We disinfect patient rooms for hospitals and build our own field equipment. Our crews now wheel lamps by hand from bed to bed and wait outside. We need a self-driving UV-C disinfection robot that treats an empty room alone and returns to its dock.

It runs on smooth indoor floors at 10 to 35 °C, passes ordinary ward doors and is wiped down with disinfectant after each room. UV-C harms people. The lamps must go out if the room door opens, someone moves in the room or the equipment is opened, and no single fault may keep them lit. Each room has a door switch and a start button on a two-channel safety radio link. Crews must be able to change lamps and batteries on site.

Our workshop cuts, folds, welds, machines and assembles. Outside suppliers cast, forge, mould, form, extrude, coat, cut gears and make circuit boards.

| Need | Target or limit |
|---|---|
| Yearly volume | 50 |
| Length × width × height, everything included | 1,100 × 850 × 1,800 mm |
| Turning on the spot | within a 1.5 m circle |
| Mass | 150 kg |
| Travel speed | 1.5 m/s |
| Floor | 5% ramps, 5 mm sills |
| Dose on a surface 2 m away | 10 mJ/cm² within 2 min |
| Running time, lamps on | 3 h |
| Electrical system | 24 V, 560 W in all |
| Existing dock | 29 V, 35 A; contacts on the centreline, 101 mm (minus) and 161 mm (plus) above the floor |
| Recharge | 8 h |
| Detection of people, all round | lying test body, 200 mm diameter (ISO 3691-4) |
| Push at 1.5 m height | 100 N without overturning |
| Emergency stop | in reach from every side |

The designer's answer:

**What the room asks for**

Three cases set the sizes: dose at 2 m, a tall machine that gets pushed, and a sill taken at full mass. At 150 kg, a 5% ramp takes 74 N, rolling about 29 N and an acceleration of 0.5 m/s² another 75 N. That is 178 N, or 5.6 N m on each of two 125 mm wheels. If a drive wheel carries a quarter of the weight, 368 N, a 5 mm sill needs 368 × 0.0245 = 9.0 N m for a moment.

**Enough light, and lamps a person can change**

A 22 W lamp, 436 mm long, gives about 7 W of UV-C. Sixteen give 112 W, of which I estimate 72% leaves the tower. On an even spread, 80 W / (π² × 2²) = 2.0 W/m² at 2 m, so 100 J/m² takes 50 s. Eight lamps would take 100 s, with little left for ageing and weaker directions.

One tier of lamps about 850 mm long would save a ring and eight sockets. But lamps come out upwards past a head plate at 1,537 mm, so their tops would rise to 2.39 m. I take two tiers of eight, which need about 1.98 m.

The lamps sit half sunk in flutes of a 154 mm core. Each flute is two arcs meeting in a ridge that throws light past the lamp. That section repeats over 426 mm twice per robot, so it is extruded in 6063, sawn and polished. Foot, ring and head plate are turned and milled 6061, and the cap is spun. Four M6 rods clamp the stack. A 100 N push at 1.5 m puts 85 N m on the foot. Over rods 69 mm apart that is 616 N each, or 31 MPa, and 15% more on the diagonal. Their preload must exceed this and has yet to be set.

**Wheels that turn in the middle and stay on the floor**

Drive wheels at the front with castors behind are simpler. With that axle 320 mm ahead of centre, the far corner sweeps 870 mm, a 1.74 m circle. I put the axle 20 mm behind centre, where the sweep is 606 mm.

That needs castors at both ends. On a rigid frame, a 5 mm sill under the front castors would lift the drive wheels by over 2 mm. So each drive wheel shares a pivoted arm with its front castor, and the chassis rests on two pivots and the rear castors. The arms swing 4° each way between rubber buffers. They are solid steel bar, 40 × 20 mm, whose 2.6 kg each also helps traction.

**Two drive trains in 410 mm**

A 200 W motor gives 0.55 N m at 3,500 rpm. A 5:1 planetary gearbox and a 20:60 spur pair give 233 rpm, or 1.5 m/s, and about 7 N m after losses, 15 N m at peak. Each train reaches 234 mm inwards from its arm. End to end, two need 468 mm and there are 410. The spur pair sets each motor 40 mm off its axle, one ahead and one behind, so both sides use the same pieces. The brakes pass with 13 mm between them when level, and 5 mm with the arms at opposite stops.

At 15 N m the teeth carry 500 N. The pinion's roots see 500 / (13 × 1 × 0.32) = 120 MPa and its flanks about 760 MPa, which calls for surface-hardened 42CrMo4; the model doesn't name the hardening yet. At rest the wheel load acts 32 mm outside the outer bearing: 11.8 N m, or 24 MPa in the 17 mm axle. A side load of 300 N at the floor adds 18.8 N m, which makes 63 MPa there and 76 MPa at the 15 mm hub seat. With a notch factor of 3 that is 228 MPa, against about 450 for tempered 42CrMo4 in rotating bending. The 1 N m brake holds 15 N m at the wheel. Case and cover are milled, as bearings, seal and dowels need one accurate set-up and 100 a year don't pay for a casting tool.

**A clear slot for the scanners**

One 270° scanner leaves a blind side, so two hang head down at opposite corners. Their plane must pass under the top of a 200 mm body, so I set it at 197 mm. Covers and light strips end at 194 mm and the box starts at 235 mm, which leaves the beam a clear slot. Over the corner guards, at the ends of each field, it is masked. Each scanner stands on three levelling nuts.

The chassis is laser-cut steel, a 5 mm floor with 2 mm walls, welded and coated. The lower covers are thermoformed ABS with 3° of draft, in the shadow of the overhanging box. Rubber guards protect the two corners without scanners.

**Two batteries, so that the lamps can't strand the robot**

One pack would be simpler, but a long treatment could leave nothing for the drive home. The carrier gets 24 V, 40 Ah and the lamps 25.6 V, 60 Ah. Lamps, ballasts and inverter take about 440 W and their fans and controls 17 W: 1,536 / 457 = 3.4 h. From the dock, 20 A charges the carrier and a 12 A charger fills the lamp pack in 5 h plus taper. The copper contacts pass through a phenolic block, and a blocking diode and the one-way charger keep them dead off the dock.

**Putting the lamps out**

Two contactors in series feed the inverter. Each coil has its own loop through the switches of box door and cap and through the safety controller, which also hears the room's radio link and four motion detectors under the cap. A broken wire opens a contactor.

A separate hatch for the carrier's fuses and battery switch would open with the lamps lit, so the box door reaches down over them and one switch guards both openings. The cap bares the lamps' sockets, so a coded switch on the head plate faces a magnet on the cap's ring, 3 mm away.

The detectors would see the robot's own motion. Muted for up to 20 s of travel and 3 s of settling, they would miss someone for 23 s, so the lamps light only at halts. The safety controller lets them on once the encoders have shown standstill for 3 s and the detectors see nobody, and cuts them when a wheel turns. On the way the door link and scanners still guard, and a room door opened then ends the treatment until a new start. The dark travel lengthens each treatment.

**Box, leads and service**

A frame of 30 mm slotted profile carries the tower, so the 2 mm folded aluminium hood only encloses. A moulded shell would need a large tool for 50 a year. Two fans clear about 90 W of heat.

Motor leads hang in loops below the floor to follow the arms. The leads of hood and tower end in two screw-locked plugs behind the rear door.

The chassis is built up first, then the base plate with its equipment. Hood, frame and tower are lowered on as one and held by four M8 screws from under the overhang. The lamp battery leaves through the door, lifted 23 mm over its sill. With the cap off, one keeper frees each upper socket, and a lower lamp follows the upper one out.

**Check against the brief**

- Size: met, 982 × 732 × 1,599 mm over the stop buttons.
- Turning circle: met, 1.21 m.
- Mass: about 120 kg estimated; to be weighed.
- Speed: to be measured, also on a low battery. It is 1.53 m/s at the motors' rated 3,500 rpm, which leaves only 2% in reserve, and 1.1 mm of tyre wear takes that. If it falls short, the spur pair needs a smaller reduction.
- Ramp: met by calculation, 5.6 N m against 7 rated.
- Sill: to be tested. The torque suffices, 9.0 N m against 15 peak, but the wheels need a grip of 0.43, also on wet floors. If they slip, the tyres need a grippier compound. The gear cases hang 24.5 mm above the floor.
- Dose: to be tested. The lamps stand in two banks of three with one on each flank, so the dose is uneven round the robot.
- Running time: met when new, 3.4 h, but to be tested at 10 °C, where the pack gives less. Below 89% of battery capacity it falls short, so the pack must be replaced by then.
- Power: to be measured, and within reach only because the lamps light at halts alone. 457 W for the lamp side and 86 W for the carrier's electronics come to 543 W, with 17 W in reserve, which a small error in the lamp side's estimate would use up. Creeping at 0.4 m/s would use that up, and full speed needs the lamps off.
- Dock and recharge: contact heights and polarity met; the robot's own return, the 33 A drawn and the 8 h to be tested. Nothing in the model holds the carrier's battery to 20 A, so a limiter must go in unless the buyer confirms that the dock limits its current.
- Detection: missed at the top of a ramp and on a sill, else to be tested. The plane has only 3 mm to the body's top and 3 mm to the covers, so levelling is critical. Where a 5% ramp levels out, it climbs 50 mm per metre, over the body. With the front castors on a 5 mm sill the pivots rise 2.1 mm and the plane at the front scanner, 1.6 times as far from the rear castors, 3.4 mm, which is over the body too. A contact edge round the lower covers and all four corners, clear of the charging contacts, must stop the drives, and its travel limits the speed in both places. How far it has to give to cover the stopping distance, and how it passes the sensors in the covers and the scanners' guards, has to be worked out. The forward camera sees the robot's full height only from about 1.6 m away.
- Push: met by calculation. Sideways, 120 kg on a 190 mm half-width resists 224 N m against 150. The arms have no springs, so a forward push of about 100 N nods the body onto its buffers. It could then tip only over the front castors, 285 mm ahead of centre: with 60 mm off for the lean, they resist about 265 N m against 150.
- Emergency stop: met, with buttons 600 mm up at two opposite corners, so that each side has one within 1 m.
- Service on site: met for the lamps and their battery, missed for the carrier's battery. It lies under the deck, so hood, base plate and deck must come off first. That battery needs its own switched door through hood and chassis side, which takes in the hood's lower edge, as the battery is 125 mm high and only 111 mm lie between that edge and the deck; the units in its way must move, and access to its straps has to be worked out.
- Temperature and wipe-down: to be tested.
- Lamps out: missed for movement if one detector goes blind, else to be tested, with single faults too. The room's door, the service door, the cap and movement at a halt each cut the lamps, and travel is dark. But four 110° detectors leave most directions to one alone, which could go blind unnoticed, and at 35 °C a person hardly stands out in infrared. A second kind of detector, such as radar, must back them up.

The model that follows doesn't have the contact edge, the second kind of detector or the carrier's switched battery door yet. I won't release it until all three are in, and until they, the cap's switch and the dark travel are tested.

design.py (build123d, millimetres) builds the pieces and their assembly, and ends with product, the parts list, where each made piece names the folder of its shop programs. Its other words: bodies: what moves as one, the first standing still; joins: how the copies of a body hold; joints: a tree, each at 0 in the pose drawn; stops: copies that meet at the end of a range; couples: gears, screws, belts and cables; rolls: how it runs on the floor; cables: drawn only; order: each copy with the way it comes from, and how far; show: about six seconds of the product at work; along: threaded on before the wire is fixed; yearly: how many are made in a year; spec: the ratings, loads, sizes and flows of such a product; drives: what moves each axis; tolerances: datums, sizes and fits that matter, by piece. Part 1 of 5:

FILE: design.py
"""UV disinfection mobile robot: a differential-drive carrier, an equipment box and a tower of sixteen UV-C lamps.

The robot drives toward -y; its left side is +x.
"""

import math
from functools import cache

from build123d import *


# ---------------------------------------------------------------- lower covers and guards
CARRIER_L, CARRIER_W = 890, 580
BAND_LOW, BAND_TOP, SKIRT_LOW = 158, 191, 60
COVER_WALL, COVER_DRAFT, COVER_EDGE = 3, 3, 6
END_DEPTH, SIDE_DEPTH = 45, 42  # the return walls are a little shallow, for the draw
END_FROM, END_TO = -244, 228
END_SKIRT_FOOT, END_SKIRT_TOP, END_ARCH = 104, 122, 52
SIDE_SHORT, SIDE_LONG = 326, 403
SIDE_SKIRT_FOOT, SIDE_SKIRT_TOP, SIDE_ARCH = 170, 200, 42
BIG_POCKET, BIG_POCKET_DEEP = [(39, 80, 8), (69, 80, 10), (106, 178, 24), (39, 178, 8)], 12
SMALL_POCKET_W, SMALL_POCKET_H, SMALL_POCKET_DEEP = 38, 26, 6
CONTACT_Z, CONTACT_D, CONTACT_HOLE, CONTACT_PROUD = (101, 161), 16, 18, 2  # the small pockets hold the camera's lenses in front
BLOCK_L, BLOCK_W, BLOCK_T, BLOCK_HOLE, BOND = 70, 40, 20, 52, 0.15
BLOCK_STEP, BLOCK_NECK = 16, 9  # the neck passes over the bogie arm
END_BLOCK_X, SIDE_BLOCK_Y, CORNER_BLOCK_Y = (-170, 135), (-152, 170), 360
GUARD_FROM, GUARD_RADIUS, GUARD_LOW, GUARD_PAD, GUARD_TOP, GUARD_WALL = (212, 356), 42, 157, 193.5, 195.5, 7
GUARD_SCREWS, SLEEVE_D, SLEEVE_GRIP, SLEEVE_FLANGE = [(222, 376), (237, 376)], 7, 0.2, (11, 1)  # the screws stand behind the scanners' fields
STRIP_L, STRIP_W, STRIP_H, STRIP_X = 520, 12, 2, 277

# ---------------------------------------------------------------- chassis
FLOOR_Z, FLOOR_T, FLOOR_W, FLOOR_L = 186, 5, 494, 794
FLOOR_TOP = FLOOR_Z + FLOOR_T
BAY_X, BAY_Y, WALL_T, WALL_LIP, BULKHEAD_LIP_X = 215, 290, 2, 22, 150
DECK_TOP, DECK_T, DECK_W, DECK_L = 352, 6, 500, 800
DECK_Z = DECK_TOP - DECK_T
WALL_H = DECK_Z - FLOOR_TOP
SIDE_NUT_X, SIDE_NUT_Y, END_NUT_X, END_NUT_Y = BAY_X - 14, (-230, 0, 230), (-100, 100), BAY_Y + 14
DECK_SCREWS = [(s * SIDE_NUT_X, y) for s in (1, -1) for y in SIDE_NUT_Y] + [(x, s * END_NUT_Y) for s in (-1, 1) for x in END_NUT_X]
DECK_BOLTS = [(x, y) for x in (-180, 180) for y in (-240, 240)]  # four M10 load points
DECK_PORTS, DECK_PORT_D = [(-165, 150), (165, -150)], 32  # signals, and power from the dock
GROMMET_D = 20
FLOOR_GROMMETS = [(45, 128), (-45, 128), (-45, -83), (30, 272)]  # both motors, the front sensors, the rear sensors and contacts
BULKHEAD_GROMMET = (110, 120)  # across, and above the floor
STRIP_PORT = (0, 24)  # along, and above the floor

# ---------------------------------------------------------------- running gear
WHEEL_R, WHEEL_W, TYRE_T = 62.5, 32, 10
HALF_TRACK, AXLE_Y = 225, 20  # the drive wheels reach the floor below the skirts
CASTOR_Y, CASTOR_TRAIL, CASTOR_H, CASTOR_W = 320, 35, 148, 28
CASTOR_HEAD_D, CASTOR_HEAD_Z, CASTOR_STEM_L = 52, (118, 138), 15
CASTOR_FLATS = 22  # an open spanner passes between the head and the arm or post
POST_D, POST_SPIGOT = 30, 20
BRACE_L, BRACE_H, BRACE_TOE, BRACE_SNIPE = 90, 28, 6, 14
ARM_W, ARM_H, ARM_FRONT, ARM_REAR = 40, 20, -333, 120
ARM_STEP, ARM_STEP_AT = 4, 165  # the ends are cut down, so that the buffers meet the floor well before they do
PIVOT_Y, PIVOT_Z, PIVOT_D, BOGIE_SWING = -110, CASTOR_H + ARM_H / 2, 12, 4
BUSH_D, BUSH_L, BUSH_FLANGE, BUSH_GRIP = 14, 12, 1, 0.05
CLEVIS_T, CLEVIS_GAP, CLEVIS_L, CLEVIS_H = 4, 42.6, 36, 42
CLIP_GROOVE, CLIP_T = 9, 1.1  # DIN 6799
CLIP_AT, PIN_L = CLEVIS_GAP / 2 + CLEVIS_T + 0.3, 60
BUFFER_REACH, BUFFER_D, BUFFER_H = 135, 16, 8

# ---------------------------------------------------------------- drive unit: z is the axle, outward from the arm's inner face; y is up
MODULE, PINION_TEETH, GEAR_TEETH, PLANET_RATIO, BACKLASH = 1, 20, 60, 5, 0.08
GEAR_CENTRES, MOTOR_ANGLE = MODULE * (PINION_TEETH + GEAR_TEETH) / 2, 30  # the two brakes pass each other by 5 with the bogies at opposite stops
MOTOR_AT = (GEAR_CENTRES * math.cos(math.radians(MOTOR_ANGLE)), GEAR_CENTRES * math.sin(math.radians(MOTOR_ANGLE)))
CASE_BODY, CASE_BULGE, CASE_T, LID_T = (-48, -24, 66, 68), 38, 34, 14
CASE_PAD_W, CASE_PAD_T, CASE_BOLT_X = 64, 20, (-13, 13)  # the bolts pass the arm on both sides of the rear buffer's thread
CASE_DOWEL_X, CASE_DOWEL_D, CASE_DOWEL_SLIP, CASE_DOWEL_L = (-25, 25), 6, 6.03, 30  # two dowels set the unit on its arm, and the bolts only clamp it
CASE_BOLT_Y = PIVOT_Z - WHEEL_R
LID_SCREWS, LID_DOWELS = [(-40, -16), (-40, 60), (58, -16), (58, 60)], [(-40, 40), (44, -16)]
DOWEL_D, DOWEL_SLIP, DOWEL_DEEP, SEAT_LEAD, BORE_LEAD = 4, 4.03, 8, 0.5, 0.3
RING_RELIEF, HEAD_SINK = (28, 1.2), (8, 5)  # under the bearing's inner ring, and for the gearbox screws: diameter, depth
GEAR_ROOM_D, GEAR_ROOM_Z, PINION_ROOM_D, PINION_ROOM_Z = 66, -17, 27, -13
BEARING_BORE, BEARING_D, BEARING_W, BEARING_SPLIT = 17, 35, 10, 22.8  # 6003
OUTER_BEARING_Z, INNER_BEARING_Z, END_PLAY = -17, -44, 0.2
SEAL_D, SEAL_W, SEAL_Z, SEAL_GRIP, AXLE_HOLE = 30, 5, -6.5, 0.2, 22
COLLAR_D, GEAR_Z, GEAR_W, GEAR_BOSS_D = 21, -19.5, 13, 21  # the boss only spaces the gear from the 6003's inner ring, and the keyway runs out through it
PINION_Z, PINION_W, PINION_BORE = -33, 14, 10
HUB_Z, HUB_BORE, HUB_L, HUB_DISH = 4, 15, 24, 85
SUPPORT_RING = (HUB_BORE, 21, 1.5)  # DIN 988; it spreads the hub's clamping force over the axle's shoulder
SHOULDER_Z, AXLE_END = HUB_Z - SUPPORT_RING[2], HUB_Z + HUB_L - 0.5
RIM_GROOVES, RIM_GROOVE_W, RIM_GROOVE_DEEP, RIM_HOLES, RIM_HOLE_D, RIM_HOLE_DEEP = (10, 30), 4, 2, 6, 6, 3  # they key the tyre
KEY_W, KEY_SUNK, KEY_ROOM = 5, 3, 2.3  # DIN 6885
GEAR_KEY, HUB_KEY = (-27, 12), (15.5, 18)  # middle, length
PINION_KEY_W, PINION_KEY_ROOM = 3, 1.4  # DIN 6885
PILOT_D, GEARBOX_D, GEARBOX_L, GEARBOX_PCD = 25, 52, 50, 40
MOTOR_D, MOTOR_L, MOTOR_FLANGE, MOTOR_PITCH, MOTOR_SHAFT = 57, 90, 60, 47, 8
BRAKE_D, BRAKE_L, BRAKE_PCD, ENCODER_D, ENCODER_L, ENCODER_PCD = 56, 28, 46, 38, 18, 28
GEARBOX_Z = -CASE_T - LID_T
MOTOR_Z = GEARBOX_Z - GEARBOX_L
BRAKE_Z = MOTOR_Z - MOTOR_L
ENCODER_Z = BRAKE_Z - BRAKE_L

# ---------------------------------------------------------------- sensors of the carrier
# The scan plane is levelled to 3 under a lying test body of 200 and 3 over covers and light strips; 9 degrees at each end of the field, with the corner guards, are masked.
SCANNER_AT, SCAN_Z, SCANNER_BACK = (246, -384), 197, 53
SCANNER_W, SCANNER_HOOD, SCANNER_BODY, SCANNER_NOTCH = 102, (-36, 28), 116, 55
SCANNER_HOLES = [(x, z) for x in (-20, 20) for z in (45, 100)]
SCANNER_BRACKET_W, SCANNER_BRACKET_H, SCANNER_BRACKET_T, SCANNER_BRACKET_Z = 64, 117, 4, FLOOR_TOP + 7
SCANNER_WING = [(32, 9), (60, 12, 3), (60, 43, 5), (32, 71)]  # across, and above the bracket's foot; the beam passes under it
SCANNER_TOE = [(32, 92, 6), (2, 122, 6), (-14, 122, 6), (-32, 84, 6)]  # the foot's far end, which keeps clear of the bulkhead
SCANNER_FEET, LEVEL_STUD_L, LEVEL_NUT_H = [(-24, 74), (22, 86), (-6, 114)], 25, 4.7  # a nut under each sets height, pitch and roll, a lock nut above holds them
DISH_R, DISH_LOW, DISH_T, DISH_FLAT = 53, 152, 7, 35
DISH_RISER, DISH_SCREWS = (-88, -12, -51, 14), [(-61, 1), (-79, 1)]
SENSOR_Y, SENSOR_Z, SENSOR_BRACKET_W, SENSOR_BRACKET_H, SENSOR_FOOT = -410.5, sum(CONTACT_Z) / 2, 44, 86, 33
SONAR_X, SONAR_HOLE, SENSOR_FEET = (-64, 64), 20, [(-13, 25), (13, 25)]  # in the big pockets
CAMERA_HOLES, LENS_D, LENS_HOLE = (-22.5, 22.5), 14, 16  # upright, it sees from the floor to 43 degrees above level
ANTENNA_AT, RADIO_ANTENNA_AT, ANTENNA_STUD = (100, -335), (-140, -98), 10  # under the steel floor, behind plastic
CONTACT_BLOCK_W, CONTACT_BLOCK_T, CONTACT_BLOCK_H, CONTACT_SCREW_X = 44, 25, 100, (-12, 12)
SHANK_D, SHANK_L, SHANK_HOLE, SHANK_PITCH, SHANK_THREAD_L = 12, 36, 12.5, 1, 15  # the contact's own shank passes through the block; its nut carries no current
CONTACT_WASHER, CONTACT_NUT = (13, 24, 2.5), (SHANK_D, 18, 6)  # ISO 7089, ISO 4035
CABLE_LUG_T, CABLE_LUG_BARREL, SPRING_WASHER = 2, (8, 10, 24), (6.4, 14, 1.5)  # the lug is screwed to the shank's end, copper on copper, under a DIN 6796 washer
CONTACT_BLOCK_Y = FLOOR_L / 2 - CONTACT_BLOCK_T / 2
CONTACT_L = CARRIER_L / 2 - SMALL_POCKET_DEEP + CONTACT_PROUD - FLOOR_L / 2

# ---------------------------------------------------------------- equipment in the chassis
SHEET_T, EAR, EAR_T = 2, 14, 2
DRIVE_BATTERY, DRIVE_STRAP_X = (300, 170, 125), (-90, 90)
STRAP_W, STRAP_FOOT, STRAP_HOLE, STRAP_SUNK, STRAP_PLAY = 45, 24, 15, 2, 0.5
FOAM_L, FOAM_T, FOAM_ROOM, FOAM_INSET = 25, 3, 2, 17  # a pad near each leg of a strap
TRAY_Y, TRAY_W, TRAY_L, TRAY_H, TRAY_FOOT = -198, 340, 170, 16, 20
TRAY_TOP = FLOOR_TOP + TRAY_H
TRAY_FEET = [(x * (TRAY_W / 2 + 12), y) for x in (-1, 1) for y in (-60, 60)]
COMPUTER, COMPUTER_AT, COMPUTER_ROWS = (130, 120, 52), (-82, 0), (-40, 40)
COMPUTER_SOCKETS = [(x, z) for z in (15, 33) for x in range(-50, 51, 20)]
ROUTER, ROUTER_AT, ROUTER_JACKS = (80, 48, 24), (85, 56), [(25, 0), (-25, 0)]
POWER_BOARD, POWER_BOARD_AT = (140, 90), (85, -32)
CONTROLLER, CONTROLLER_AT, CONTROLLER_ROWS = (130, 100, 34), (-110, 220), (-35, 35)
IMU, IMU_AT = (26, 22, 12), (25, -84)
RAIL_L, RAIL_W, RAIL_H, RAIL_HOLES = 220, 35, 7.5, (-98, 98)  # EN 60715 top-hat rail
DRIVE_RAIL_AT, DRIVE_RAIL_ROW = (82, 205), {"plus": -78, "contactors": (-46, -9), "relay": 23.5, "safety": 64}
POWER_BORE, BUS_BLOCK, BUS_WAYS = 7, (72, 27, 47), 6  # a terminal takes one lead of up to 16 mm2
MINUS_BLOCK_AT, DOCK_BLOCK_AT = (174, -58), (120, 272)
DIODE, DIODE_AT, RECEIVER, RECEIVER_AT, RECEIVER_JACKS = (72, 36, 40), (172, 72), (72, 36, 24), (-172, 70), (-20, 20)
BATTERY_SWITCH, MAIN_FUSE_AT, BRANCH_FUSE_AT = (-8, 295), (-66, 272), (-66, 316)  # in the rear bulkhead, behind the service door's lower opening: across, and above the ground
MAIN_HOLDER, BRANCH_HOLDER, MAIN_HOLDER_HOLE = (30, 62), (22, 52), 30.5  # thread, and length behind the flange
BOARD_T, BOARD_MARGIN, STANDOFF_H = 1.6, 5, 12
POWER_PLUGS = {"supply": (-52, 34), "computer": (-30, 34), "router": (-16, 34), "safety": (-2, 34), "logic": (12, 34), "front scanner": (26, 34), "rear scanner": (42, 34),
               "control": (-44, -34), "release": (-23, -34), "left brake": (-4, -34), "right brake": (12, -34), "left strip": (30, -34), "right strip": (46, -34)}

# ---------------------------------------------------------------- box
BOX_L, BOX_W, BOX_LOW, BOX_TOP = 950, 700, 235, 625
BOX_LIP = 17
EDGE_BREAK = 0.3  # on the cut edges of hood, end panels and door
BASE_W, BASE_L, BASE_T = 660, 910, 5  # 3 mm clear of the hood's lips and ledges
BASE_TOP = DECK_TOP + BASE_T
LEDGE_W, SIDE_LEDGE_L, END_LEDGE_L = BOX_LIP - SHEET_T, BOX_L - 2 * SHEET_T, BOX_W - 2 * BOX_LIP - 1  # they keep fingers out from below
GASKET_T, GASKET_ROOM = 3, 2
PROFILE, PROFILE_BORE, SLOT_MOUTH, SLOT_LIP, SLOT_W, SLOT_DEEP = 30, 6.8, 8.2, 2.2, 16.4, 9  # 30 x 30 profile, slot 8
POST_X, POST_Y, FRAME_TOP, SIDE_BAR_Z = 310, 260, BOX_TOP - SHEET_T, 555
RAIL_Z = FRAME_TOP - PROFILE / 2
POST_L, CROSS_L, BAR_L, END_TAP = FRAME_TOP - BASE_TOP, 2 * POST_X - PROFILE, 2 * POST_Y - PROFILE, 22
GUSSET, GUSSET_T, GUSSET_HOLE = 30, 4, 18
WIDE_WASHER = (8.4, 24, 2)  # ISO 7093; it bridges the slot's lips
LUG_Z, LUG_H, LUG_REACH, LUG_FOOT = 590, 36, 50, 24
LUG_WASHER = (6.4, 18, 1.6)  # ISO 7093; it bridges the slots of lug and post
FAN, FAN_T, FAN_PITCH, FILTER_T, GRILLE_T = 120, 25, 105, 5, 2
FANS_AT = [(-365, 445), (355, 500)]  # one blows in along the inverter, one draws out high behind the ballasts
PANEL_HOLE = 22.3  # IEC 60947-5-1
REAR_STOP, SIDE_STOP = (310, 600), (-380, 600)  # at opposite corners, so that each end and each side has one in reach
RESET, ISOLATOR, RELEASE = (310, 540), (-300, 520), (-310, 600)
DOOR_Z, DOOR_HOLE, DOOR_LAP = 475, (500, 190), 20
DOOR_SCREWS = [(x * (DOOR_HOLE[0] + DOOR_LAP) / 6, DOOR_Z + z * (DOOR_HOLE[1] + DOOR_LAP) / 2) for x in (-3, -1, 1, 3) for z in (-1, 1)]
HATCH_Z, HATCH_HOLE, HATCH_LAP = 295, (220, 90), (20, 8)  # under the base plate, before the battery switch and the carrier's fuses
HATCH_SCREWS = [(s * (HATCH_HOLE[0] + HATCH_LAP[0]) / 2, HATCH_Z) for s in (-1, 1)]
SWITCH_X, SWITCH_Z, MAGNET_Z, SWITCH_PITCH = 0, 603, 561, 26

# ---------------------------------------------------------------- equipment in the box
LAMP_BATTERY, LAMP_BATTERY_Y, LAMP_STRAP_Y = (400, 250, 140), 150, (-110, 110)  # nothing stands between it and the door
LIGHTENING_HOLE, LIGHTENING_Y = (190, 95), (-130, 0, 130)
INVERTER, INVERTER_AT, INVERTER_ROWS = (260, 150, 75), (-120, -360), (-55, 55)
CHARGER, CHARGER_AT, CHARGER_ROWS = (170, 110, 60), (185, -360), (-35, 35)
BALLAST = (140, 40, 28)
BALLAST_TRAY_X, BALLAST_TRAY_L, BALLAST_TRAY_H, BALLAST_TRAY_FOOT = 232, 400, 150, 32
BALLASTS_AT = [(y, z) for y in (-100, 100) for z in (35, 125)]
BALLAST_FEET = [(18, y) for y in (-170, 0, 170)]
LAMP_RAIL_AT, LAMP_RAIL_ROW = (-245, 335), {"contactors": (-36, -72), "plus": -4.5, "branches": (18, 36), "charge": 54, "fuse": 76.5}
LAMP_MINUS_AT = (0, -95)
BREAKER_RAIL_AT, BREAKER_RAIL_ROW = (245, 335), {"earth": -67, "neutral": -36, "live": -5, "monitor": 24, "breaker": 55}
CONNECTOR, CONNECTORS_AT, HARNESS_PLUG_H = (120, 43, 57), [(165, 374), (-165, 374)], 60  # size 24 B, right behind the door
PLUG_SCREWS, PLUG_LUG = [(-30, -28.5), (30, 28.5)], (14, 6)  # the lug's width and height
LAMP_BOARD, LAMP_BOARD_AT = (130, 90), (0, -190)
LAMP_PLUGS = {"supply": (-50, 35), "deck": (-16, 35), "door": (8, 35), "head": (36, 35),
              "contactor 1": (-46, -35), "contactor 2": (-26, -35), "fan 1": (-6, -35), "fan 2": (8, -35), "monitor": (30, -35)}
BASE_EARTH, PANEL_EARTH, DOOR_EARTH = (305, 400), (305, 440), (215, 440)

# ---------------------------------------------------------------- tower
DISC_D, FOOT_TOP, TIER_H, RING_H, CAP_H, CAP_ROUND, CAP_T = 265, 650, 426, 35, 62, 60, 1.5
RING_Z = FOOT_TOP + TIER_H
RING_TOP = RING_Z + RING_H
HEAD_Z = RING_TOP + TIER_H
LAMP_CIRCLE, TOWER_TURN = 77, 25
LAMP_ANGLES = (0, 60, 90, 120, 180, 240, 270, 300)  # two banks of three, and one lamp on each flank
LAMP_L, LAMP_D, LAMP_CAP_D, LAMP_BASE_L, LAMP_TIP_L, LAMP_SET, LAMP_PLAY = 436, 15.5, 18.5, 24, 36, 1, 1.5  # GPH436T5L/4P
LAMP_PINS, LAMP_PIN_D, LAMP_PIN_L = (6.4, 7.8), 2.4, 7.5  # G10q four-pin base
HOLDER_D, HOLDER_H, SOCKET_PLAY = 22, 19, 1  # fired ceramic varies by up to 0.5
LAMP_HOLE = HOLDER_D + SOCKET_PLAY  # masked from the coat
SOCKET_FLANGE_D, SOCKET_FLANGE_T, SOCKET_BOSS, PLATE_T = 26, 4, (15, 9, 4), 12
LAMP_BUFFER_D, LAMP_BUFFER_H, LAMP_GRIP_D = 21.5, 6, 18  # rubber grips the lamps' caps 3% under size
CUSHION_BORE, CUSHION_HOLE, CUSHION_COLLAR, CUSHION_LIP = 19, 22.5, 23.8, (1.5, 3, 4)  # the lip's lead-in, crest and root from the mouth
BOOT_D, BOOT_BORE, BOOT_LIP = 24.5, 20.8, 17.5  # stretched 6% over socket and cap
FLUTE_R, FLUTE_BACK, FLUTE_ASIDE = 11.5, 3, 6.5  # two arcs meet in a ridge behind each lamp, and throw its light past it
CORE_WALL, CORE_PORT = 2.5, 7
ROD_CIRCLE, ROD_ANGLES, ROD_D, ROD_L, PORT_THREAD = 69, (30, 150, 210, 330), 6, 925, (16, 1.5)
ROD_NUT_H = 9  # DIN 6926 M6, over its locking ring
SPIGOT_D, SPIGOT_H, CABLE_BORE, RING_BORE = 120, 3, 50, 110
FOOT_SPIGOT_D, FOOT_RECESS_D, FOOT_PCD, FOOT_GASKET = 240, 188, 210, (246, 263)
RING_POCKET, RING_POCKET_DEEP = (95, 128), 30
DISC_BREAK, CAP_BREAK = 0.5, 0.2  # on the edges under the middle ring and the head plate, and on the cap's rim
SOCKET_PLATE_D, SOCKET_PLATE_BORE, SOCKET_SCREW_CIRCLE = 184, 45, 52
KEEPER_CIRCLE, KEEPER_WASHER, HEAD_EARTH = 59, (4.3, 15, 1.5), (-36, 21)
HEAD_D, CAP_RING, CAP_SCREW_CIRCLE, CAP_SCREW_ANGLES = 259, (116, 129.7), 122, (15, 135, 255)
DETECTOR_CIRCLE, DETECTOR_ANGLES, BUZZER_ANGLE, BEACON_ANGLE = 104, (55, 145, 235, 325), 180, 100
DETECTOR_HOLE, DETECTOR_H, DETECTOR_DIP, PEG_D, PEG_AT = 16.25, 12, 20, 3, 12  # four fans of 110 degrees look outward, under the cap's rim
CAP_SWITCH_ANGLE, CAP_SWITCH_CIRCLE, CAP_MAGNET_CIRCLE = 30, 85, 114  # the switch stands between a tie rod's nut and the cap's ring
CAP_LUG, MAGNET_SINK = [(106, -20), (118, -20), (118, 20), (106, 20)], (10, 3)  # the ring's lug carries the magnet, and its screws' heads sink into the head plate
FOOT_BOLT_X, FOOT_BOLT_Y, TOWER_EARTH = 91, 52.5, (-113, 0)
BRIDGE_Y, BRIDGE_L = FOOT_PCD / 2, 2 * FOOT_BOLT_X - PROFILE
FOOT_BOLTS = [(x * FOOT_BOLT_X, y * FOOT_BOLT_Y) for x in (-1, 1) for y in (-1, 1)] + [(0, -BRIDGE_Y), (0, BRIDGE_Y)]

# ---------------------------------------------------------------- fasteners
CLEAR = {3: 3.4, 4: 4.5, 5: 5.5, 6: 6.6, 8: 9, 10: 11}
TAP_DRILL = {3: 2.5, 4: 3.3, 5: 4.2, 6: 5, 8: 6.8, 12: 10.2}
# blind threads: size, depth of the thread, depth of the drill
POST_THREAD, BUFFER_THREAD, LID_THREAD, AXLE_THREAD, FOOT_THREAD = (12, 24, 30), (4, 8, 11), (5, 13, 17), (6, 14, 18), (8, 17, 21)
GUARD_THREAD, BLOCK_THREAD, CONTACT_THREAD, SOCKET_THREAD, KEEPER_THREAD = (4, 14, 17), (5, 14, 18), (6, 18, 22), (4, 9.5, 12), (4, 8, 10.5)
CLINCH = {4: (5.4, 7.9, 2), 5: (6.4, 8.7, 2)}  # hole, body, height
STANDOFF_D, STUD_D, STUD_L, DECK_NUT_HOLE, DECK_SINK, INSERT_HOLE = 4.2, 5, 16, 14, 11.4, 5

X, Y, Z = Vector(1, 0, 0), Vector(0, 1, 0), Vector(0, 0, 1)
BOTTOM = (Align.CENTER, Align.CENTER, Align.MIN)
TOP = (Align.CENTER, Align.CENTER, Align.MAX)


# ================================================================ helpers
def at(point, z=Z, x=None):
    """A place whose z axis points along z."""
    return Plane(origin=point, z_dir=z, x_dir=x).location


def turned(point, angle, about=(0, 0)):
    c, s = math.cos(math.radians(angle)), math.sin(math.radians(angle))
    return (about[0] + point[0] * c - point[1] * s, about[1] + point[0] * s + point[1] * c)


def polar(radius, angles, about=(0, 0)):
    return [turned((radius, 0), a, about) for a in angles]


def shifted(points, by):
    return [(x + by[0], y + by[1]) for x, y in points]


def opposite(points):
    """The points, and the same half a turn round the origin."""
    return [*points, *[(-x, -y) for x, y in points]]


def corners(width, length):
    return [(x * width / 2, y * length / 2) for x in (-1, 1) for y in (-1, 1)]


def outline(points):
    """A face through corners (x, y) or (x, y, radius)."""
    with BuildSketch() as sketch:
        Polygon(*[p[:2] for p in points], align=None)
        for x, y, *radius in points:
            if radius:
                fillet(sketch.vertices().sort_by_distance((x, y, 0))[0], radius[0])
    face = sketch.sketch.face()
    return face if face.normal_at().Z > 0 else -face


def span(x0, y0, x1, y1, *radius):
    return outline([(x0, y0, *radius), (x1, y0, *radius), (x1, y1, *radius), (x0, y1, *radius)])


def folded(path, t):
    """The section of a bent sheet that lies to the left of the path; the inside radius is one thickness."""
    ways = [(Vector(b) - Vector(a)).normalized() for a, b in zip(path, path[1:])]
    near, far = [], []
    for point, before, after in zip(path, [ways[0], *ways], [*ways, ways[-1]]):
        turn = before.cross(after).Z
        inner = Vector(point) + Z.cross(before + after) * (t / (1 + before.dot(after)))
        near.append((*point, 2 * t if turn > 0 else t) if turn else point)
        far.append((inner.X, inner.Y, t if turn > 0 else 2 * t) if turn else (inner.X, inner.Y))
    return outline(near + far[::-1])


def holes(plane, points, d, depth):
    """Round holes from the plane down into the piece being built."""
    with Locations(*[plane.location * Pos(*p) for p in points]):
        Cylinder(d / 2, depth, align=TOP, mode=Mode.SUBTRACT)


def blind(plane, points, d, depth, drill, drilled):
    """Blind holes: d as far as the thread or the reamer goes, then the drill with its point."""
    tip = drill / 2 / math.tan(math.radians(59))
    shape = [(0, 0), (d / 2, 0), (d / 2, -depth), *([(drill / 2, -depth), (drill / 2, -drilled)] if drilled > depth else []), (0, -drilled - tip)]
    for point in points:
        place = plane.location * Pos(*point)
        add(place * Solid.revolve(Plane.XZ * outline(shape), 360, Axis.Z), mode=Mode.SUBTRACT)


def threaded(plane, points, size, depth, drilled):
    blind(plane, points, size, depth, TAP_DRILL[size], drilled)


def round_part(profile):
    """A piece turned about z from corners (radius, z)."""
    with BuildPart() as part:
        revolve(Plane.XZ * outline(profile), Axis.Z)
    return part.part


def facing(point, normal, x):
    return Plane(origin=point, z_dir=normal, x_dir=x)


def level(z):
    return Plane.XY.offset(z)


def underside(z):
    """Holes on this plane go up; their y is mirrored."""
    return facing((0, 0, z), -Z, X)


def ears(size, rows=(0,)):
    """The fixing holes of a unit with a flange at each end."""
    return [(s * (size[0] / 2 + EAR / 2), y) for s in (-1, 1) for y in rows]


def board_holes(size):
    return corners(size[0] - 2 * BOARD_MARGIN, size[1] - 2 * BOARD_MARGIN)


def strap_holes(battery):
    return [s * (battery[1] / 2 + STRAP_PLAY + STRAP_HOLE) for s in (-1, 1)]


# ================================================================ hole patterns that two pieces share
END_BLOCKS = opposite([(x, -(CARRIER_L / 2 - COVER_WALL - BOND - BLOCK_HOLE)) for x in END_BLOCK_X])
SIDE_BLOCK_X = CARRIER_W / 2 - COVER_WALL - BOND - BLOCK_HOLE
SIDE_BLOCKS = [(s * SIDE_BLOCK_X, y) for s in (1, -1) for y in (*SIDE_BLOCK_Y, s * CORNER_BLOCK_Y)]
SCANNER_TURN = 45
FLOOR_CLEAR_M4 = END_BLOCKS + SIDE_BLOCKS + opposite(shifted(DISH_SCREWS, SCANNER_AT))
CONTACT_SCREWS = [(x, CONTACT_BLOCK_Y) for x in CONTACT_SCREW_X]
SCANNER_STUDS = opposite([turned(p, SCANNER_TURN, SCANNER_AT) for p in SCANNER_FEET])
SENSOR_SCREWS = opposite([p for x in SONAR_X for p in shifted(SENSOR_FEET, (x, SENSOR_Y))]) + shifted(SENSOR_FEET, (0, SENSOR_Y))
ANTENNAS = [*opposite([ANTENNA_AT]), RADIO_ANTENNA_AT]
DRIVE_STRAP_SCREWS = [(x, AXLE_Y + y) for x in DRIVE_STRAP_X for y in strap_holes(DRIVE_BATTERY)]
TRAY_SCREWS = shifted(TRAY_FEET, (0, TRAY_Y))
CONTROLLER_SCREWS = shifted(ears(CONTROLLER, CONTROLLER_ROWS), CONTROLLER_AT)
IMU_SCREWS = shifted(ears(IMU), IMU_AT)
DRIVE_RAIL_SCREWS = shifted([(x, 0) for x in RAIL_HOLES], DRIVE_RAIL_AT)
SMALL_UNIT_SCREWS = [turned(p, 90, middle) for size, middle in ((BUS_BLOCK, MINUS_BLOCK_AT), (DIODE, DIODE_AT), (RECEIVER, RECEIVER_AT)) for p in ears(size)] + shifted(ears(BUS_BLOCK), DOCK_BLOCK_AT)
FLANGE_SCREWS = DRIVE_STRAP_SCREWS + TRAY_SCREWS + CONTROLLER_SCREWS + IMU_SCREWS + SMALL_UNIT_SCREWS
FLOOR_TAPPED_M5 = opposite(GUARD_SCREWS) + SENSOR_SCREWS + FLANGE_SCREWS + DRIVE_RAIL_SCREWS
TRAY_NUTS = shifted(ears(COMPUTER, COMPUTER_ROWS), COMPUTER_AT) + shifted(ears(ROUTER), ROUTER_AT)
TRAY_STANDOFFS = shifted(board_holes(POWER_BOARD), POWER_BOARD_AT)
POSTS = corners(2 * POST_X, 2 * POST_Y)
LAMP_STRAP_STUDS = [(x, LAMP_BATTERY_Y + y) for y in LAMP_STRAP_Y for x in strap_holes(LAMP_BATTERY)]
UNIT_STUDS = shifted(ears(INVERTER, INVERTER_ROWS), INVERTER_AT) + shifted(ears(CHARGER, CHARGER_ROWS), CHARGER_AT) + shifted(ears(BUS_BLOCK), LAMP_MINUS_AT)
BALLAST_STUDS = opposite(shifted(BALLAST_FEET, (BALLAST_TRAY_X, 0)))
CONNECTOR_STUDS = [turned(p, 90, middle) for middle in CONNECTORS_AT for p in ears(CONNECTOR)]
BASE_STUDS = LAMP_STRAP_STUDS + UNIT_STUDS + BALLAST_STUDS + CONNECTOR_STUDS
RAIL_STUDS = [(x, y + along) for x, y in (LAMP_RAIL_AT, BREAKER_RAIL_AT) for along in RAIL_HOLES]
BASE_STANDOFFS = shifted(board_holes(LAMP_BOARD), LAMP_BOARD_AT)
BALLAST_SCREWS = [p for middle in BALLASTS_AT for p in shifted(ears(BALLAST), middle)]
FAN_SCREWS = [p for middle in FANS_AT for p in shifted(corners(FAN_PITCH, FAN_PITCH), middle)]
SWITCH_SCREWS = [(SWITCH_X + s * SWITCH_PITCH / 2, SWITCH_Z) for s in (-1, 1)]
MAGNET_SCREWS = [(x, MAGNET_Z) for x, _ in SWITCH_SCREWS]
GEARBOX_SCREWS = polar(GEARBOX_PCD / 2, [MOTOR_ANGLE + a for a in (45, 135, 225, 315)])
MOTOR_SCREWS = corners(MOTOR_PITCH, MOTOR_PITCH)
BRAKE_SCREWS, ENCODER_SCREWS = polar(BRAKE_PCD / 2, (0, 120, 240)), polar(ENCODER_PCD / 2, (0, 180))
LAMPS, RODS = polar(LAMP_CIRCLE, LAMP_ANGLES), polar(ROD_CIRCLE, ROD_ANGLES)
SOCKET_SCREWS = polar(SOCKET_SCREW_CIRCLE, (45, 135, 225, 315))
KEEPERS = polar(KEEPER_CIRCLE, LAMP_ANGLES)
FLUTES = [turned((LAMP_CIRCLE - FLUTE_BACK, s * FLUTE_ASIDE), a) for a in LAMP_ANGLES for s in (-1, 1)]
CAP_SCREWS = polar(CAP_SCREW_CIRCLE, CAP_SCREW_ANGLES)
DETECTOR_PORTS, DETECTOR_PEGS = polar(DETECTOR_CIRCLE, DETECTOR_ANGLES), polar(DETECTOR_CIRCLE + PEG_AT, DETECTOR_ANGLES)
HEAD_PORTS = polar(DETECTOR_CIRCLE, (BUZZER_ANGLE, BEACON_ANGLE))
CAP_SWITCH_SCREWS, CAP_MAGNET_SCREWS = [[turned((r, s * SWITCH_PITCH / 2), CAP_SWITCH_ANGLE) for s in (-1, 1)] for r in (CAP_SWITCH_CIRCLE, CAP_MAGNET_CIRCLE)]
*FOOT_TAPS, EARTH_TAP = [turned(p, -TOWER_TURN) for p in (*FOOT_BOLTS, TOWER_EARTH)]


# ================================================================ lower covers: x along, y up from the floor, z outward from the trimmed rim
def skirt_outline(start, end, middle, foot, top, arch):
    return [(start, BAND_TOP, 9), (start, BAND_LOW, 9), (middle - top, BAND_LOW, arch), (middle - foot, SKIRT_LOW, 12),
            (middle + foot, SKIRT_LOW, 12), (middle + top, BAND_LOW, arch), (end, BAND_LOW, 9), (end, BAND_TOP, 9)]


END_OUTLINE = skirt_outline(END_FROM, END_TO, 0, END_SKIRT_FOOT, END_SKIRT_TOP, END_ARCH)
LEFT_OUTLINE = skirt_outline(-SIDE_SHORT, SIDE_LONG, AXLE_Y, SIDE_SKIRT_FOOT, SIDE_SKIRT_TOP, SIDE_ARCH)
RIGHT_OUTLINE = skirt_outline(-SIDE_SHORT, SIDE_LONG, -AXLE_Y, SIDE_SKIRT_FOOT, SIDE_SKIRT_TOP, SIDE_ARCH)
END_POCKETS = [([(s * x, y, r) for x, y, r in BIG_POCKET], BIG_POCKET_DEEP) for s in (1, -1)] + [
    ([(x * SMALL_POCKET_W / 2, z + y * SMALL_POCKET_H / 2, 4) for x, y in ((-1, -1), (1, -1), (1, 1), (-1, 1))], SMALL_POCKET_DEEP) for z in CONTACT_Z]
END_RIM_Y = -CARRIER_L / 2 + END_DEPTH
END_NOTCH = (SCANNER_AT[0], END_RIM_Y - SCANNER_AT[1])  # x, z


def pan(points, depth, inset=0, pockets=(), past=0):
    """The body of a thermoformed cover, or with an inset the room inside it."""
    flare = (depth + past) * math.tan(math.radians(COVER_DRAFT))
    with BuildPart() as body:
        extrude(Pos(0, 0, -past) * offset(outline(points), flare - inset, mode=Mode.PRIVATE), depth + past - inset, taper=COVER_DRAFT)
        fillet(body.faces().sort_by(Axis.Z)[-1].edges(), COVER_EDGE - inset)
        for shape, deep in pockets:
            floor = Pos(0, 0, depth - inset - deep) * (offset(outline(shape), inset * 0.85, mode=Mode.PRIVATE) if inset else outline(shape))
            extrude(floor, deep + 1, taper=-10, mode=Mode.SUBTRACT)
            fillet(body.faces().filter_by(Plane.XY).sort_by(lambda f: (f.center() - floor.center()).length)[0].edges(), 1.5 + inset)
        if pockets:
            fillet([e for w in body.faces().sort_by(Axis.Z)[-1].inner_wires() for e in w.edges()], 3.5 - inset)
    return body.part


def side_cover(points):
    with BuildPart() as cover:
        add(pan(points, SIDE_DEPTH))
        add(pan(points, SIDE_DEPTH, COVER_WALL), mode=Mode.SUBTRACT)
    return cover.part


def make_left_cover():
    return side_cover(LEFT_OUTLINE)


def make_right_cover():
    return side_cover(RIGHT_OUTLINE)


@cache
def end_cover(small_hole):
    with BuildPart() as cover:
        add(pan(END_OUTLINE, END_DEPTH, 0, END_POCKETS))
        add(pan(END_OUTLINE, END_DEPTH, COVER_WALL, END_POCKETS), mode=Mode.SUBTRACT)
        holes(facing((0, BAND_TOP + 10, 0), Y, X), [(END_NOTCH[0], -END_NOTCH[1])], 2 * SCANNER_NOTCH, 60)
        holes(level(END_DEPTH), [(0, z) for z in CONTACT_Z], small_hole, SMALL_POCKET_DEEP + 2 * COVER_WALL)
        holes(level(END_DEPTH), [(x, SENSOR_Z) for x in SONAR_X], SONAR_HOLE, BIG_POCKET_DEEP + 2 * COVER_WALL)
    return cover.part


def make_front_cover():
    return end_cover(LENS_HOLE)


def make_rear_cover():
    return end_cover(CONTACT_HOLE)


@cache
def make_cover_block():
    with BuildPart() as block:
        extrude(span(BLOCK_HOLE - BLOCK_L, -BLOCK_W / 2, BLOCK_HOLE, BLOCK_W / 2), -BLOCK_T)
        extrude(level(-BLOCK_NECK) * span(BLOCK_HOLE - BLOCK_L, -BLOCK_W / 2, BLOCK_STEP, BLOCK_W / 2), BLOCK_NECK - BLOCK_T, mode=Mode.SUBTRACT)
        holes(level(0), [(0, 0)], INSERT_HOLE, BLOCK_NECK)
    return block.part


@cache
def make_corner_guard():
    """In the plan of the rear left corner; z from the floor."""
    x1, y1 = CARRIER_W / 2 + 1, CARRIER_L / 2 + 1
    with BuildPart() as guard:
        extrude(level(GUARD_PAD) * outline([(*GUARD_FROM, 14), (x1, GUARD_FROM[1], 10), (x1, y1, GUARD_RADIUS), (GUARD_FROM[0], y1, 10)]), GUARD_TOP - GUARD_PAD)
        fillet(guard.faces().sort_by(Axis.Z)[-1].edges(), 1.5)
        with BuildSketch(level(GUARD_LOW)):
            with Locations((x1 - GUARD_RADIUS, y1 - GUARD_RADIUS)):
                Circle(GUARD_RADIUS)
                Circle(GUARD_RADIUS - GUARD_WALL, mode=Mode.SUBTRACT)
            add(span(x1 - GUARD_RADIUS + 1, y1 - GUARD_RADIUS + 2, x1, y1), mode=Mode.INTERSECT)
        extrude(amount=GUARD_PAD - GUARD_LOW)
        extrude(level(FLOOR_TOP) * span(GUARD_FROM[0] + 3, GUARD_FROM[1] + 12, FLOOR_W / 2 - 3, FLOOR_L / 2, 5), GUARD_PAD - FLOOR_TOP)
        holes(level(GUARD_TOP), GUARD_SCREWS, SLEEVE_D - SLEEVE_GRIP, GUARD_TOP - FLOOR_TOP)
        holes(level(GUARD_TOP), GUARD_SCREWS, SLEEVE_FLANGE[0] + 0.5, GUARD_TOP - GUARD_PAD)
    return guard.part


def dish_outline():
    with BuildSketch() as sketch:
        Circle(DISH_R)
        add(span(-DISH_R, DISH_FLAT, DISH_R, DISH_R), mode=Mode.SUBTRACT)
        add(span(*DISH_RISER[:2], 0, DISH_RISER[3], 4))
        fillet([v for v in sketch.vertices() if abs(math.hypot(v.X, v.Y) - DISH_R) < 0.01 and (v.X < -40 or v.Y > DISH_FLAT - 1)], 8)
    return sketch.sketch.face()


def riser_outline():
    with BuildSketch() as sketch:
        add(span(*DISH_RISER[:2], DISH_RISER[2] - 3, DISH_RISER[3], 4))
    return sketch.sketch.face()


@cache
def make_scanner_guard():
    with BuildPart() as guard:
        extrude(dish_outline(), DISH_T)
        extrude(riser_outline(), FLOOR_Z - DISH_LOW)
        threaded(level(FLOOR_Z - DISH_LOW), DISH_SCREWS, *GUARD_THREAD)
    return guard.part


# ================================================================ chassis
def make_chassis_floor():
    with BuildPart() as floor:
        with BuildSketch() as sketch:
            RectangleRounded(FLOOR_W, FLOOR_L, 5)
            with Locations(*opposite([SCANNER_AT])):
                Circle(SCANNER_W / 2, mode=Mode.SUBTRACT)
            fillet([v for v in sketch.vertices() if abs(math.hypot(abs(v.X) - SCANNER_AT[0], abs(v.Y) + SCANNER_AT[1]) - SCANNER_W / 2) < 0.01
                    and (abs(v.X) > FLOOR_W / 2 - 0.01 or abs(v.Y) > FLOOR_L / 2 - 0.01)], 3)
        extrude(amount=FLOOR_T)
        top = level(FLOOR_T)
        holes(top, [(s * HALF_TRACK, CASTOR_Y) for s in (1, -1)], POST_SPIGOT + 0.3, FLOOR_T)
        holes(top, FLOOR_GROMMETS, GROMMET_D, FLOOR_T)
        holes(top, ANTENNAS, ANTENNA_STUD + 0.5, FLOOR_T)
        holes(top, FLOOR_CLEAR_M4, CLEAR[4], FLOOR_T)
        holes(top, CONTACT_SCREWS, CLEAR[5], FLOOR_T)
        holes(top, FLOOR_TAPPED_M5, 5, FLOOR_T)
        holes(top, SCANNER_STUDS, STUD_D, FLOOR_T)
    return floor.part


@cache
def make_chassis_side():
    with BuildPart() as side:
        extrude(Plane.XZ * folded([(0, 0), (0, WALL_H), (-WALL_LIP, WALL_H)], WALL_T), BAY_Y, both=True)
        holes(level(WALL_H), [(SIDE_NUT_X - BAY_X, y) for y in SIDE_NUT_Y], CLINCH[5][0], WALL_T)
        holes(Plane.YZ, [STRIP_PORT], 10, WALL_T)
        with BuildSketch(Plane.YZ):
            with Locations(*[(s * y, WALL_H - 60) for s in (-1, 1) for y in range(130, 251, 20)]):
                SlotOverall(60, 6, rotation=90)
        extrude(amount=-WALL_T, mode=Mode.SUBTRACT)
    return side.part


@cache
def make_bulkhead():
    """Its inner face is y = 0; the lip points out, to -y."""
    with BuildPart() as wall:
        extrude(Plane.YZ * folded([(0, 0), (0, WALL_H), (-WALL_LIP, WALL_H)], WALL_T), BAY_X, both=True)
        for s in (-1, 1):
            extrude(Plane.XZ * span(s * BULKHEAD_LIP_X, WALL_H - 6, s * BAY_X, WALL_H), WALL_LIP, mode=Mode.SUBTRACT)
        holes(level(WALL_H), [(x, BAY_Y - END_NUT_Y) for x in END_NUT_X], CLINCH[5][0], WALL_T)
        holes(Plane.XZ.offset(WALL_T), [BULKHEAD_GROMMET], GROMMET_D, WALL_T)
    return wall.part


def make_rear_bulkhead():
    """Drawn as the front one is, and fitted half a turn round."""
    face, flip = Plane.XZ.offset(WALL_T), lambda points: [(-x, z - FLOOR_TOP) for x, z in points]
    with BuildPart() as wall:
        add(make_bulkhead())
        holes(face, flip([BATTERY_SWITCH, BRANCH_FUSE_AT]), PANEL_HOLE, WALL_T)
        holes(face, flip([MAIN_FUSE_AT]), MAIN_HOLDER_HOLE, WALL_T)
    return wall.part


def make_deck():
    with BuildPart() as deck:
        with BuildSketch():
            RectangleRounded(DECK_W, DECK_L, 40)
        extrude(amount=DECK_T)
        holes(level(DECK_T), DECK_BOLTS, DECK_NUT_HOLE, DECK_T)
        holes(level(DECK_T), DECK_PORTS, DECK_PORT_D, DECK_T)
        with Locations(*[(x, y, DECK_T) for x, y in DECK_SCREWS]):
            CounterSinkHole(CLEAR[5] / 2, DECK_SINK / 2, counter_sink_angle=90)
    return deck.part


CASTOR_POST_L = FLOOR_Z - CASTOR_H
SPIGOT_TOP = CASTOR_POST_L + FLOOR_T - 0.5
POST_PROFILE = [(0, 0), (POST_D / 2 - 0.5, 0), (POST_D / 2, 0.5), (POST_D / 2, CASTOR_POST_L), (POST_SPIGOT / 2, CASTOR_POST_L),
                (POST_SPIGOT / 2, SPIGOT_TOP - 0.5), (POST_SPIGOT / 2 - 0.5, SPIGOT_TOP), (0, SPIGOT_TOP)]


@cache
def make_castor_post():
    with BuildPart() as post:
        add(round_part(POST_PROFILE))
        threaded(underside(0), [(0, 0)], *POST_THREAD)
    return post.part


@cache
def make_post_brace():
    """x from the post, y down from the floor; the corner is cut away for the post's weld."""
    with BuildPart() as brace:
        extrude(outline([(BRACE_SNIPE, 0), (BRACE_L, 0), (BRACE_L, BRACE_TOE, 3), (BRACE_SNIPE, BRACE_H, 10), (0, BRACE_H), (0, BRACE_TOE)]), FLOOR_T / 2, both=True)
    return brace.part


@cache
def make_clevis():
    """Its back lies on z = 0, under the floor."""
    half = CLEVIS_GAP / 2 + CLEVIS_T
    with BuildPart() as clevis:
        extrude(Plane.XZ * folded([(half, -CLEVIS_H), (half, 0), (-half, 0), (-half, -CLEVIS_H)], CLEVIS_T), CLEVIS_L / 2, both=True)
        fillet(clevis.edges().filter_by(Axis.X).group_by(Axis.Z)[0], 6)
        holes(Plane.YZ.offset(half), [(0, PIVOT_Z - FLOOR_Z)], PIVOT_D, 2 * half)
    return clevis.part


PIN_D, PIN_LEAD, GROOVE_END = PIVOT_D - 0.05, 0.8, CLIP_AT + CLIP_T + 0.05


@cache
def make_pivot_pin():
    r, groove = PIN_D / 2, CLIP_GROOVE / 2
    half = [(r, CLIP_AT), (groove, CLIP_AT), (groove, GROOVE_END), (r, GROOVE_END), (r, PIN_L / 2 - PIN_LEAD), (r - PIN_LEAD, PIN_L / 2), (0, PIN_L / 2)]
    return round_part([*[(x, -z) for x, z in half[::-1]], *half])

@cache
def make_bogie_arm():
    """The origin is the pivot."""
    with BuildPart() as arm:
        extrude(level(-ARM_H / 2) * span(-ARM_W / 2, ARM_FRONT - PIVOT_Y, ARM_W / 2, ARM_REAR - PIVOT_Y), ARM_H)
        for end in (ARM_FRONT - PIVOT_Y, ARM_REAR - PIVOT_Y):
            extrude(level(ARM_H / 2) * span(-ARM_W / 2, math.copysign(ARM_STEP_AT, end), ARM_W / 2, end), -ARM_STEP, mode=Mode.SUBTRACT)
        side = Plane.YZ.offset(ARM_W / 2)
        holes(side, [(0, 0)], BUSH_D, ARM_W)
        holes(side, [(AXLE_Y - PIVOT_Y + x, 0) for x in CASE_BOLT_X], CLEAR[8], ARM_W)
        holes(side, [(AXLE_Y - PIVOT_Y + x, 0) for x in CASE_DOWEL_X], CASE_DOWEL_SLIP, ARM_W)
        holes(level(ARM_H / 2), [(0, -CASTOR_Y - PIVOT_Y)], 12, ARM_H)
        threaded(level(ARM_H / 2), [(0, s * BUFFER_REACH) for s in (-1, 1)], *BUFFER_THREAD)
    return arm.part


# ================================================================ drive unit
def case_outline(pad):
    with BuildSketch() as sketch:
        add(span(*CASE_BODY, 8))
        Circle(CASE_BULGE)
        if pad:
            add(span(-CASE_PAD_W / 2, 0, CASE_PAD_W / 2, CASE_BOLT_Y + ARM_H / 2, 6))
        fillet([v for v in sketch.vertices() if abs(v.X) < CASE_BULGE - 1 and min(abs(v.Y - CASE_BODY[1]), abs(v.Y - CASE_BODY[3])) < 0.01], 7)
    return sketch.sketch.face()


@cache
def make_gear_case():
    inside = underside(-CASE_T)
    flip = lambda points: [(x, -y) for x, y in points]
    with BuildPart() as case:
        extrude(case_outline(True), -CASE_PAD_T)
        extrude(case_outline(False), -CASE_T)
        holes(inside, [(0, 0)], GEAR_ROOM_D, CASE_T + GEAR_ROOM_Z)
        holes(inside, flip([MOTOR_AT]), PINION_ROOM_D, CASE_T + PINION_ROOM_Z)
        holes(inside, [(0, 0)], BEARING_D, CASE_T + OUTER_BEARING_Z + BEARING_W)
        holes(inside, [(0, 0)], SEAL_D, CASE_T + SEAL_Z + SEAL_W)
        holes(inside, [(0, 0)], AXLE_HOLE, CASE_T)
        with Locations((0, 0, GEAR_ROOM_Z)):
            Cone(BEARING_D / 2 + SEAT_LEAD, BEARING_D / 2, SEAT_LEAD, align=BOTTOM, mode=Mode.SUBTRACT)
        threaded(inside, flip(LID_SCREWS), *LID_THREAD)
        blind(inside, flip(LID_DOWELS), DOWEL_D, DOWEL_DEEP, DOWEL_D - 0.2, DOWEL_DEEP + 2)
        holes(level(0), [(x, CASE_BOLT_Y) for x in CASE_BOLT_X], 8, CASE_PAD_T)
        holes(level(0), [(x, CASE_BOLT_Y) for x in CASE_DOWEL_X], CASE_DOWEL_D, CASE_PAD_T)
    return case.part


@cache
def make_gear_cover():
    face = level(-CASE_T)
    with BuildPart() as lid:
        extrude(face * case_outline(False), -LID_T)
        holes(face, [(0, 0)], BEARING_D, BEARING_W + END_PLAY)
        holes(face, [(0, 0)], RING_RELIEF[0], BEARING_W + RING_RELIEF[1])
        with Locations((0, 0, -CASE_T)):
            Cone(BEARING_D / 2, BEARING_D / 2 + SEAT_LEAD, SEAT_LEAD, align=TOP, mode=Mode.SUBTRACT)
        holes(face, [MOTOR_AT], PILOT_D, LID_T)
        holes(face, shifted(GEARBOX_SCREWS, MOTOR_AT), CLEAR[4], LID_T)
        holes(face, shifted(GEARBOX_SCREWS, MOTOR_AT), *HEAD_SINK)
        holes(face, LID_SCREWS, CLEAR[5], LID_T)
        holes(face, LID_DOWELS, DOWEL_SLIP, LID_T)
    return lid.part


AXLE_D, GEAR_BORE, HUB_SEAT_D = BEARING_BORE + 0.01, BEARING_BORE + 0.03, HUB_BORE - 0.02  # m5 in the bearings; the gear slides on, F7
AXLE_PROFILE = [(0, INNER_BEARING_Z), (AXLE_D / 2 - 0.5, INNER_BEARING_Z), (AXLE_D / 2, INNER_BEARING_Z + 0.5), (AXLE_D / 2, GEAR_Z), (COLLAR_D / 2, GEAR_Z),
                (COLLAR_D / 2, OUTER_BEARING_Z), (AXLE_D / 2, OUTER_BEARING_Z), (AXLE_D / 2, SHOULDER_Z - 0.3), (AXLE_D / 2 - 0.3, SHOULDER_Z), (HUB_SEAT_D / 2, SHOULDER_Z),
                (HUB_SEAT_D / 2, AXLE_END - 0.5), (HUB_SEAT_D / 2 - 0.5, AXLE_END), (0, AXLE_END)]
KEYWAYS = [(BEARING_BORE / 2 - KEY_SUNK, *GEAR_KEY), (HUB_BORE / 2 - KEY_SUNK, *HUB_KEY)]  # floor, middle, length


@cache
def make_axle():
    with BuildPart() as axle:
        add(round_part(AXLE_PROFILE))
        for floor, middle, length in KEYWAYS:
            with BuildSketch(facing((floor, 0, middle), X, Z)):
                SlotOverall(length, KEY_W)
            extrude(amount=KEY_W, mode=Mode.SUBTRACT)
        threaded(level(AXLE_END), [(0, 0)], *AXLE_THREAD)
    return axle.part


def teeth(count):
    """An involute spur gear of 20 degrees, with a tooth on +x."""
    pitch = MODULE * count / 2
    base, tip, root = pitch * math.cos(math.radians(20)), pitch + MODULE, pitch - 1.25 * MODULE
    involute = lambda r: math.tan(math.acos(base / r)) - math.acos(base / r)
    half = lambda r: math.degrees((math.pi * MODULE / 2 - BACKLASH) / (2 * pitch) + involute(pitch) - involute(max(r, base)))
    start = max(base, root)
    radii = [start + (tip - start) * k / 4 for k in range(5)]
    edges = []
    for k in range(count):
        point = lambda r, angle: (*turned((r, 0), 360 * k / count + angle), 0)
        for s in (-1, 1):
            edges.append(Edge.make_spline([point(r, s * half(r)) for r in radii]))
            if start > root:
                edges.append(Edge.make_line(point(root, s * half(root)), point(start, s * half(root))))
        edges.append(Edge.make_three_point_arc(point(tip, -half(tip)), point(tip, 0), point(tip, half(tip))))
        edges.append(Edge.make_three_point_arc(point(root, half(root)), point(root, 180 / count), point(root, 360 / count - half(root))))
    return Face(Wire(edges))


def keyed_bore(bore, key, room, z0, z1):
    """A bore with a lead-in at both ends and a keyway on +x."""
    r = bore / 2
    add(round_part([(0, z0), (r + BORE_LEAD, z0), (r, z0 + BORE_LEAD), (r, z1 - BORE_LEAD), (r + BORE_LEAD, z1), (0, z1)]), mode=Mode.SUBTRACT)
    extrude(level(z0) * span(0, -key / 2, r + room, key / 2), z1 - z0, dir=Z, mode=Mode.SUBTRACT)


@cache
def make_gear_wheel():
    with BuildPart() as gear:
        extrude(level(GEAR_Z) * teeth(GEAR_TEETH), GEAR_W, dir=-Z)
        with Locations((0, 0, -CASE_T)):
            Cylinder(GEAR_BOSS_D / 2, CASE_T + GEAR_Z, align=BOTTOM)
        keyed_bore(GEAR_BORE, KEY_W, KEY_ROOM, -CASE_T, GEAR_Z)
    return gear.part


@cache
def make_pinion():
    with BuildPart() as pinion:
        extrude(level(PINION_Z) * teeth(PINION_TEETH), PINION_W, dir=Z)
        keyed_bore(PINION_BORE, PINION_KEY_W, PINION_KEY_ROOM, PINION_Z, PINION_Z + PINION_W)
    return pinion.part


HUB_R = WHEEL_R - TYRE_T
RIM_FACES = [facing((x * HUB_R, y * HUB_R, HUB_Z + WHEEL_W / 2), (x, y, 0), Z) for x, y in polar(1, range(0, 360, 360 // RIM_HOLES))]


@cache
def make_wheel_hub():
    with BuildPart() as hub:
        add(round_part([(0, HUB_Z), (HUB_R, HUB_Z), (HUB_R, HUB_Z + WHEEL_W), (HUB_DISH / 2, HUB_Z + WHEEL_W), (HUB_DISH / 2, HUB_Z + HUB_L), (0, HUB_Z + HUB_L)]))
        for z in RIM_GROOVES:
            revolve(Plane.XZ * span(HUB_R - RIM_GROOVE_DEEP, z - RIM_GROOVE_W / 2, HUB_R, z + RIM_GROOVE_W / 2), Axis.Z, mode=Mode.SUBTRACT)
        for face in RIM_FACES:
            blind(face, [(0, 0)], RIM_HOLE_D, RIM_HOLE_DEEP, RIM_HOLE_D, RIM_HOLE_DEEP)
        keyed_bore(HUB_BORE, KEY_W, KEY_ROOM, HUB_Z, HUB_Z + HUB_L)
    return hub.part


@cache
def make_tyre():
    """Moulded onto the blasted and primed rim, and into its grooves and holes."""
    inside = HUB_R - RIM_HOLE_D
    with BuildPart() as tyre:
        add(round_part([(inside, HUB_Z), (WHEEL_R, HUB_Z, 4), (WHEEL_R, HUB_Z + WHEEL_W, 4), (inside, HUB_Z + WHEEL_W)]))
        add(make_wheel_hub(), mode=Mode.SUBTRACT)
    return tyre.part
